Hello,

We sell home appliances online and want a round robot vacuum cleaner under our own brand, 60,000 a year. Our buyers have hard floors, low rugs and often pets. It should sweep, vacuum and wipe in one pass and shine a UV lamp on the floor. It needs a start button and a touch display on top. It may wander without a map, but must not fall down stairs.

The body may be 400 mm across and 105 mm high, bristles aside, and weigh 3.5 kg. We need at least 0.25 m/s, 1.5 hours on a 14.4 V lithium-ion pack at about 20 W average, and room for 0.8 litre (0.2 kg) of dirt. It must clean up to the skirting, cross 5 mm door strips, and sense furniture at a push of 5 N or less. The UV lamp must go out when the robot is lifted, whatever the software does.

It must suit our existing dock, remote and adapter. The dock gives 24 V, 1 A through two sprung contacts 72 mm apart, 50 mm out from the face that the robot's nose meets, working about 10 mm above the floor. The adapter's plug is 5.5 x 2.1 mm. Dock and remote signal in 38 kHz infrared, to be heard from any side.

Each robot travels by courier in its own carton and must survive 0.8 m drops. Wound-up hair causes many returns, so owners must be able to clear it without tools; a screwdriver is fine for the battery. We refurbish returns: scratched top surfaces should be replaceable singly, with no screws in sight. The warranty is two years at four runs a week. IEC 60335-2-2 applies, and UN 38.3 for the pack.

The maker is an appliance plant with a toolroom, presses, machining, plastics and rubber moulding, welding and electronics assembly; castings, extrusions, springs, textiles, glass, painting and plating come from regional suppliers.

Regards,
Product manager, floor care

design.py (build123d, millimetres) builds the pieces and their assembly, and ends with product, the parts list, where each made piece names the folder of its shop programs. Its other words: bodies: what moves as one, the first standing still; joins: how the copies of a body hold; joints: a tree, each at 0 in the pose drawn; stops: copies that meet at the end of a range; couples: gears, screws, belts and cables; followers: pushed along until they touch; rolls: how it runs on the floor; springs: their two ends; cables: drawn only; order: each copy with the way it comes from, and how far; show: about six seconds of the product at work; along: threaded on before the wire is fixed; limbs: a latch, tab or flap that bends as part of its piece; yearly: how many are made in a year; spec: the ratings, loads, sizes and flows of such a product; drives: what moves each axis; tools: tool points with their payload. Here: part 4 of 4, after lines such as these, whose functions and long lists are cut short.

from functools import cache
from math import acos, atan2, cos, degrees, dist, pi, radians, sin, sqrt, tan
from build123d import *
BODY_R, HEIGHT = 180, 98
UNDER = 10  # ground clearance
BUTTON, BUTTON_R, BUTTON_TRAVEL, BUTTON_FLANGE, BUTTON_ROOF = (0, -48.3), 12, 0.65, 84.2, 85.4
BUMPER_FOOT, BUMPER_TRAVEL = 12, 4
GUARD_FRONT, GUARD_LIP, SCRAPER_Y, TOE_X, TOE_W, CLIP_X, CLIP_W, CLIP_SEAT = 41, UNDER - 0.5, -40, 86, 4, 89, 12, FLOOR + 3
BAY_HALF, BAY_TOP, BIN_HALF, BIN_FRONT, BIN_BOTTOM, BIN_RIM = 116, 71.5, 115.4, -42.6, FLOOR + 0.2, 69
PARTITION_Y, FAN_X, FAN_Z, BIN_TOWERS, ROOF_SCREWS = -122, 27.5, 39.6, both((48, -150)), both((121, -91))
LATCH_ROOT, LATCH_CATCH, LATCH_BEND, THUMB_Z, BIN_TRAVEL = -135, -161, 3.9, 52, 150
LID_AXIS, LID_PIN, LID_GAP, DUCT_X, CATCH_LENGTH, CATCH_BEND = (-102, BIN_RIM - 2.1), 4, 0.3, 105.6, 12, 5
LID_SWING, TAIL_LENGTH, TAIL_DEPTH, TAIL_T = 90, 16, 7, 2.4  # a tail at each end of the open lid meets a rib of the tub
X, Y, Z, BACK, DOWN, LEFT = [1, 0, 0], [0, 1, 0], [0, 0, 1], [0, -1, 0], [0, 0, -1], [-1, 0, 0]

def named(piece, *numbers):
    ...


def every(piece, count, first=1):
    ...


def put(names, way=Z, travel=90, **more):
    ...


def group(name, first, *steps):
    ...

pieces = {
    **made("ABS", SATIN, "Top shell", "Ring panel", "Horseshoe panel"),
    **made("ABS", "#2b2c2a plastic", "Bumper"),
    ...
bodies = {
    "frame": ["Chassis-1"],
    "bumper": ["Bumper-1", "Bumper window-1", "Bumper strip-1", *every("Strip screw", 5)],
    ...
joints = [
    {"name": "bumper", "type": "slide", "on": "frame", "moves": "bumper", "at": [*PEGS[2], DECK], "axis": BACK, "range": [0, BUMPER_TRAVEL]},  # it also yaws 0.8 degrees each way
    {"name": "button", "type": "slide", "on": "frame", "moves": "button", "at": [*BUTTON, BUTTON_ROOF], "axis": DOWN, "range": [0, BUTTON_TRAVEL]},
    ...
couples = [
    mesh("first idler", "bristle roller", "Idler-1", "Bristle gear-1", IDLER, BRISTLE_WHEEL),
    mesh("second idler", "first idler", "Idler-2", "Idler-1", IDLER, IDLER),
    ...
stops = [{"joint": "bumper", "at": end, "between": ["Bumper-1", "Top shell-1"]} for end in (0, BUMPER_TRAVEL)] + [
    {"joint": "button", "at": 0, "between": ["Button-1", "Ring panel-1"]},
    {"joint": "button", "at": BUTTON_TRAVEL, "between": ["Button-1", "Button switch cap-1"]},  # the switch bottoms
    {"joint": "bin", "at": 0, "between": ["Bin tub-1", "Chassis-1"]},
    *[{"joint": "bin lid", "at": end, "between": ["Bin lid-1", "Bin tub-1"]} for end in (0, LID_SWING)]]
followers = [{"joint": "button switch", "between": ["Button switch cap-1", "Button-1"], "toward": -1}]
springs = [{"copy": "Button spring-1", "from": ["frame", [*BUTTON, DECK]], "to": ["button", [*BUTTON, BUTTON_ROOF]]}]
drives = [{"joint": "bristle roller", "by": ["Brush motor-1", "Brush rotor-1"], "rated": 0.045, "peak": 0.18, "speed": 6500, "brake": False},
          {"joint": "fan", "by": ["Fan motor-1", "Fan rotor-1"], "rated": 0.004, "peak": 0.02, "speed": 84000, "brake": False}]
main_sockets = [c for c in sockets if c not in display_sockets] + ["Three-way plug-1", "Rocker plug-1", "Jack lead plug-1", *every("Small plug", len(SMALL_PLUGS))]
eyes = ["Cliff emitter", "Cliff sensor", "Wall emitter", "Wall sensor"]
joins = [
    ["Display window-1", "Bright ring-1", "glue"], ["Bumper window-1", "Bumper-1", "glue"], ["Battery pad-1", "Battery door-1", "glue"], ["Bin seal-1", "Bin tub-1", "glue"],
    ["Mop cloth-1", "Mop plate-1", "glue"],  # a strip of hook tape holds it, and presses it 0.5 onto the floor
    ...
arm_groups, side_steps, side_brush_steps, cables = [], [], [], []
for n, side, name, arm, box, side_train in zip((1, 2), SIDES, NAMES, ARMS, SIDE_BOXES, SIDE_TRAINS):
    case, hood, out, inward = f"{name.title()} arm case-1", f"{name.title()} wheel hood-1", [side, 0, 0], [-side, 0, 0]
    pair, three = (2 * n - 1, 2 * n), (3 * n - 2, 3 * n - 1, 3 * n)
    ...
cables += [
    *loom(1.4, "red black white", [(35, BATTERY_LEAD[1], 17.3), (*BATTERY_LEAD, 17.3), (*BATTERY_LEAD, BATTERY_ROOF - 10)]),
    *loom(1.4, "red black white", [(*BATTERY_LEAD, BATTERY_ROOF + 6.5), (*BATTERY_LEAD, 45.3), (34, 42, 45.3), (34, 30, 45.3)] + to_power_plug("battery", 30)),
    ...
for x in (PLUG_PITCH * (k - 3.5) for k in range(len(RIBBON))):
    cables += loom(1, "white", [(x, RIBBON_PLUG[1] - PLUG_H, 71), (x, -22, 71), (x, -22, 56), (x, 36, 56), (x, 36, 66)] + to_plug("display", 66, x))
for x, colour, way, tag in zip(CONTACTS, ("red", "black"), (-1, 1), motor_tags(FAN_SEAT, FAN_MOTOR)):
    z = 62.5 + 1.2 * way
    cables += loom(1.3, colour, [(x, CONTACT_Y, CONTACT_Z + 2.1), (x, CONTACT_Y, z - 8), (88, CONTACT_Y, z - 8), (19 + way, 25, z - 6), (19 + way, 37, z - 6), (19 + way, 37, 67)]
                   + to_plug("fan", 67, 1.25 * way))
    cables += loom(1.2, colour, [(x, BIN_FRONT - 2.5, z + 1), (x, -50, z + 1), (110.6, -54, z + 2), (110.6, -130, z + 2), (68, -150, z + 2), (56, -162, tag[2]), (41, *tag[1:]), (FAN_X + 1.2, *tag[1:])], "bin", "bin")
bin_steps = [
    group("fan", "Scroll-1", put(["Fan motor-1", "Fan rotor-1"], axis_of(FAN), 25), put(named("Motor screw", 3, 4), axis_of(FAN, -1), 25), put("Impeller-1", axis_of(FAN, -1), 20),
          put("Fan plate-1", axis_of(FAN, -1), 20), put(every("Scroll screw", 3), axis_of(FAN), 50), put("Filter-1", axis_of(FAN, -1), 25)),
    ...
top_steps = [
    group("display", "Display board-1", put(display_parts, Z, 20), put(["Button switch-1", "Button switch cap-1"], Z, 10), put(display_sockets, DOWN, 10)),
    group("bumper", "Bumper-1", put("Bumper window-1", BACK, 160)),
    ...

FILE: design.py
head_steps = [
    group("brush drive", "Brush case-1", put(["Brush motor-1", "Brush rotor-1"], X, 20), put(named("Motor screw", 1, 2), LEFT, 30), put("Brush pinion-1", LEFT, 25), put(every("Gear pin", 3, 5), LEFT, 25),
          *[put(c, LEFT, 25) for c in ("Second gear-3", "Idler-1", "Idler-2", "Bristle gear-1", "Beater gear-1", "Brush cover-1", "Brush cover screw-1")]),
    group("brush head", "Brush housing-1", put("@brush drive", LEFT, 50), put(every("Brush case screw", 2), LEFT, 40)),
    put("@brush head"), put(every("Housing screw", 3))]
roller_steps = [
    group("bristle roller", "Roller shaft-1", put("Bristle sleeve-1", X, 165), put("Roller bush-1", X, 15)),
    group("beater roller", "Roller shaft-2", put("Beater-1", X, 165), put("Roller bush-2", X, 15)),  # moulded on, not pushed on
    *[{"put": [f"@{roller}"], "path": [[5.5, 0, 0], [0, 0, -45]]} for roller in ("bristle roller", "beater roller")],
    group("guard", "Brush guard-1", put("Scraper-1", Z, 20)),
    {"put": ["@guard"], "turn": {"at": [0, GUARD_FRONT, UNDER], "axis": X, "angle": 25}, "path": [[0, -1.5, -0.5], [0, 0, -25]]}]
order = [
    {"put": ["Chassis-1"]}, put(every("Charging plate", 2), DOWN, 15),
    group("caster", "Caster fork-1", put("Caster stem-1", DOWN, 45), put("Caster roller-1", DOWN, 25), put("Caster axle-1", X, 35)), put("@caster", DOWN, 45), put("Caster clip-1", LEFT, 12),
    put("Charging jack-1", X, 30), put("Jack nut-1", LEFT, 11), put("Power switch-1", X, 30), put("Battery plug-1", DOWN, 35), put(every("Sensor holder", 4)),
    *[step for n in (1, 2, 3, 4) for step in (group(f"sensor {n}", f"Sensor board-{n}", put([f"{eye}-{n}" for eye in eyes], DOWN, 10)), put(f"@sensor {n}"))],
    put(every("Sensor screw", 8)), put("Lamp pane-1"),
    group("lamp", "UV lamp-1", put("Lamp holder-1", LEFT, 10), put("Lamp holder-2", X, 10)), put("@lamp"), put("Reflector-1"), put(every("Reflector screw", 2)),
    *head_steps, *side_steps, put(every("Bay contact", 2)), put(every("Contact screw", 2)), *arm_groups,
    put("Inverter-1"), put(every("Inverter screw", 2)), put("Bay roof-1"), put(every("Roof screw", 2)),
    group("main board", "Main board-1", put(main_sockets, Z, 15)), put("@main board"), put(every("Main board screw", 4)),
    *top_steps, put("Battery-1", DOWN, 30), group("door", "Battery door-1", put("Battery pad-1", Z, 10)), put("@door", DOWN, 15), put(every("Door screw", 2), DOWN, 20),
    *roller_steps, *side_brush_steps, *bin_steps]


def sweeping(turns):
    """The cleaning tools after so many turns of the side brushes."""
    return {"left side brush": 360 * turns, "right side brush": -360 * turns, "bristle roller": -720 * turns, "fan": 1440 * turns}


product = {
    "name": "Round robot vacuum cleaner", "yearly": 60000,
    "pieces": pieces, "bodies": bodies, "joins": joins, "joints": joints, "stops": stops, "couples": couples, "followers": followers, "springs": springs, "drives": drives,
    "limbs": [{"name": "bin latch", "of": "Fan cover-1", "box": [[-12.8, -181, THUMB_Z - 3], [12.8, LATCH_ROOT, 74]], "at": [0, LATCH_ROOT, BIN_RIM + 1], "axis": X, "range": [0, LATCH_BEND]},
              {"name": "lid catch", "of": "Bin lid-1", "box": [[-7, BIN_FRONT, 50], [7, BIN_FRONT + 4, BIN_RIM - 0.1]], "at": [0, BIN_FRONT + 1.6, BIN_RIM], "axis": X, "range": [0, CATCH_BEND]}],
    "rolls": {"along": Y, "wheels": [["left wheel", "Tyre-1"], ["right wheel", "Tyre-2"], ["caster roller", "Caster roller-1"]]},
    "tools": [{"on": "Bin tub-1", "at": [0, -82, 30], "payload_kg": 0.2}],
    "cables": cables, "order": order,
    "show": [{"move": {"button": BUTTON_TRAVEL}, "seconds": 0.3}, {"move": {"button": 0}, "seconds": 0.2},
             {"move": {"roll": 400, **sweeping(3)}, "seconds": 2.2, "steady": True},
             {"move": {"roll": 404, "bumper": BUMPER_TRAVEL, **sweeping(3.3)}, "seconds": 0.3},
             {"move": {"roll": 150, "bumper": 0, "caster": 180, **sweeping(5)}, "seconds": 1.5},
             {"move": {"bin latch": LATCH_BEND}, "seconds": 0.3}, {"move": {"bin": BIN_TRAVEL}, "seconds": 1},
             {"move": {"lid catch": CATCH_BEND}, "seconds": 0.1}, {"move": {"bin lid": LID_SWING}, "seconds": 0.6}],
    "spec": {"size": [2 * BODY_R, 2 * BODY_R, HEIGHT], "grams": 3000, "volts": 14.4, "watts": 20, "run_hours": 1.5,
             "flows": [{"of": "air", "bar": 0.006, "in": [0, -38, 38], "out": [0, -104, FAN_Z], "bore": 15},
                       {"of": "air", "bar": 0.006, "in": [FAN_X + 8, -120, FAN_Z], "out": [-36, -172, 42.5], "bore": 3}]},
}
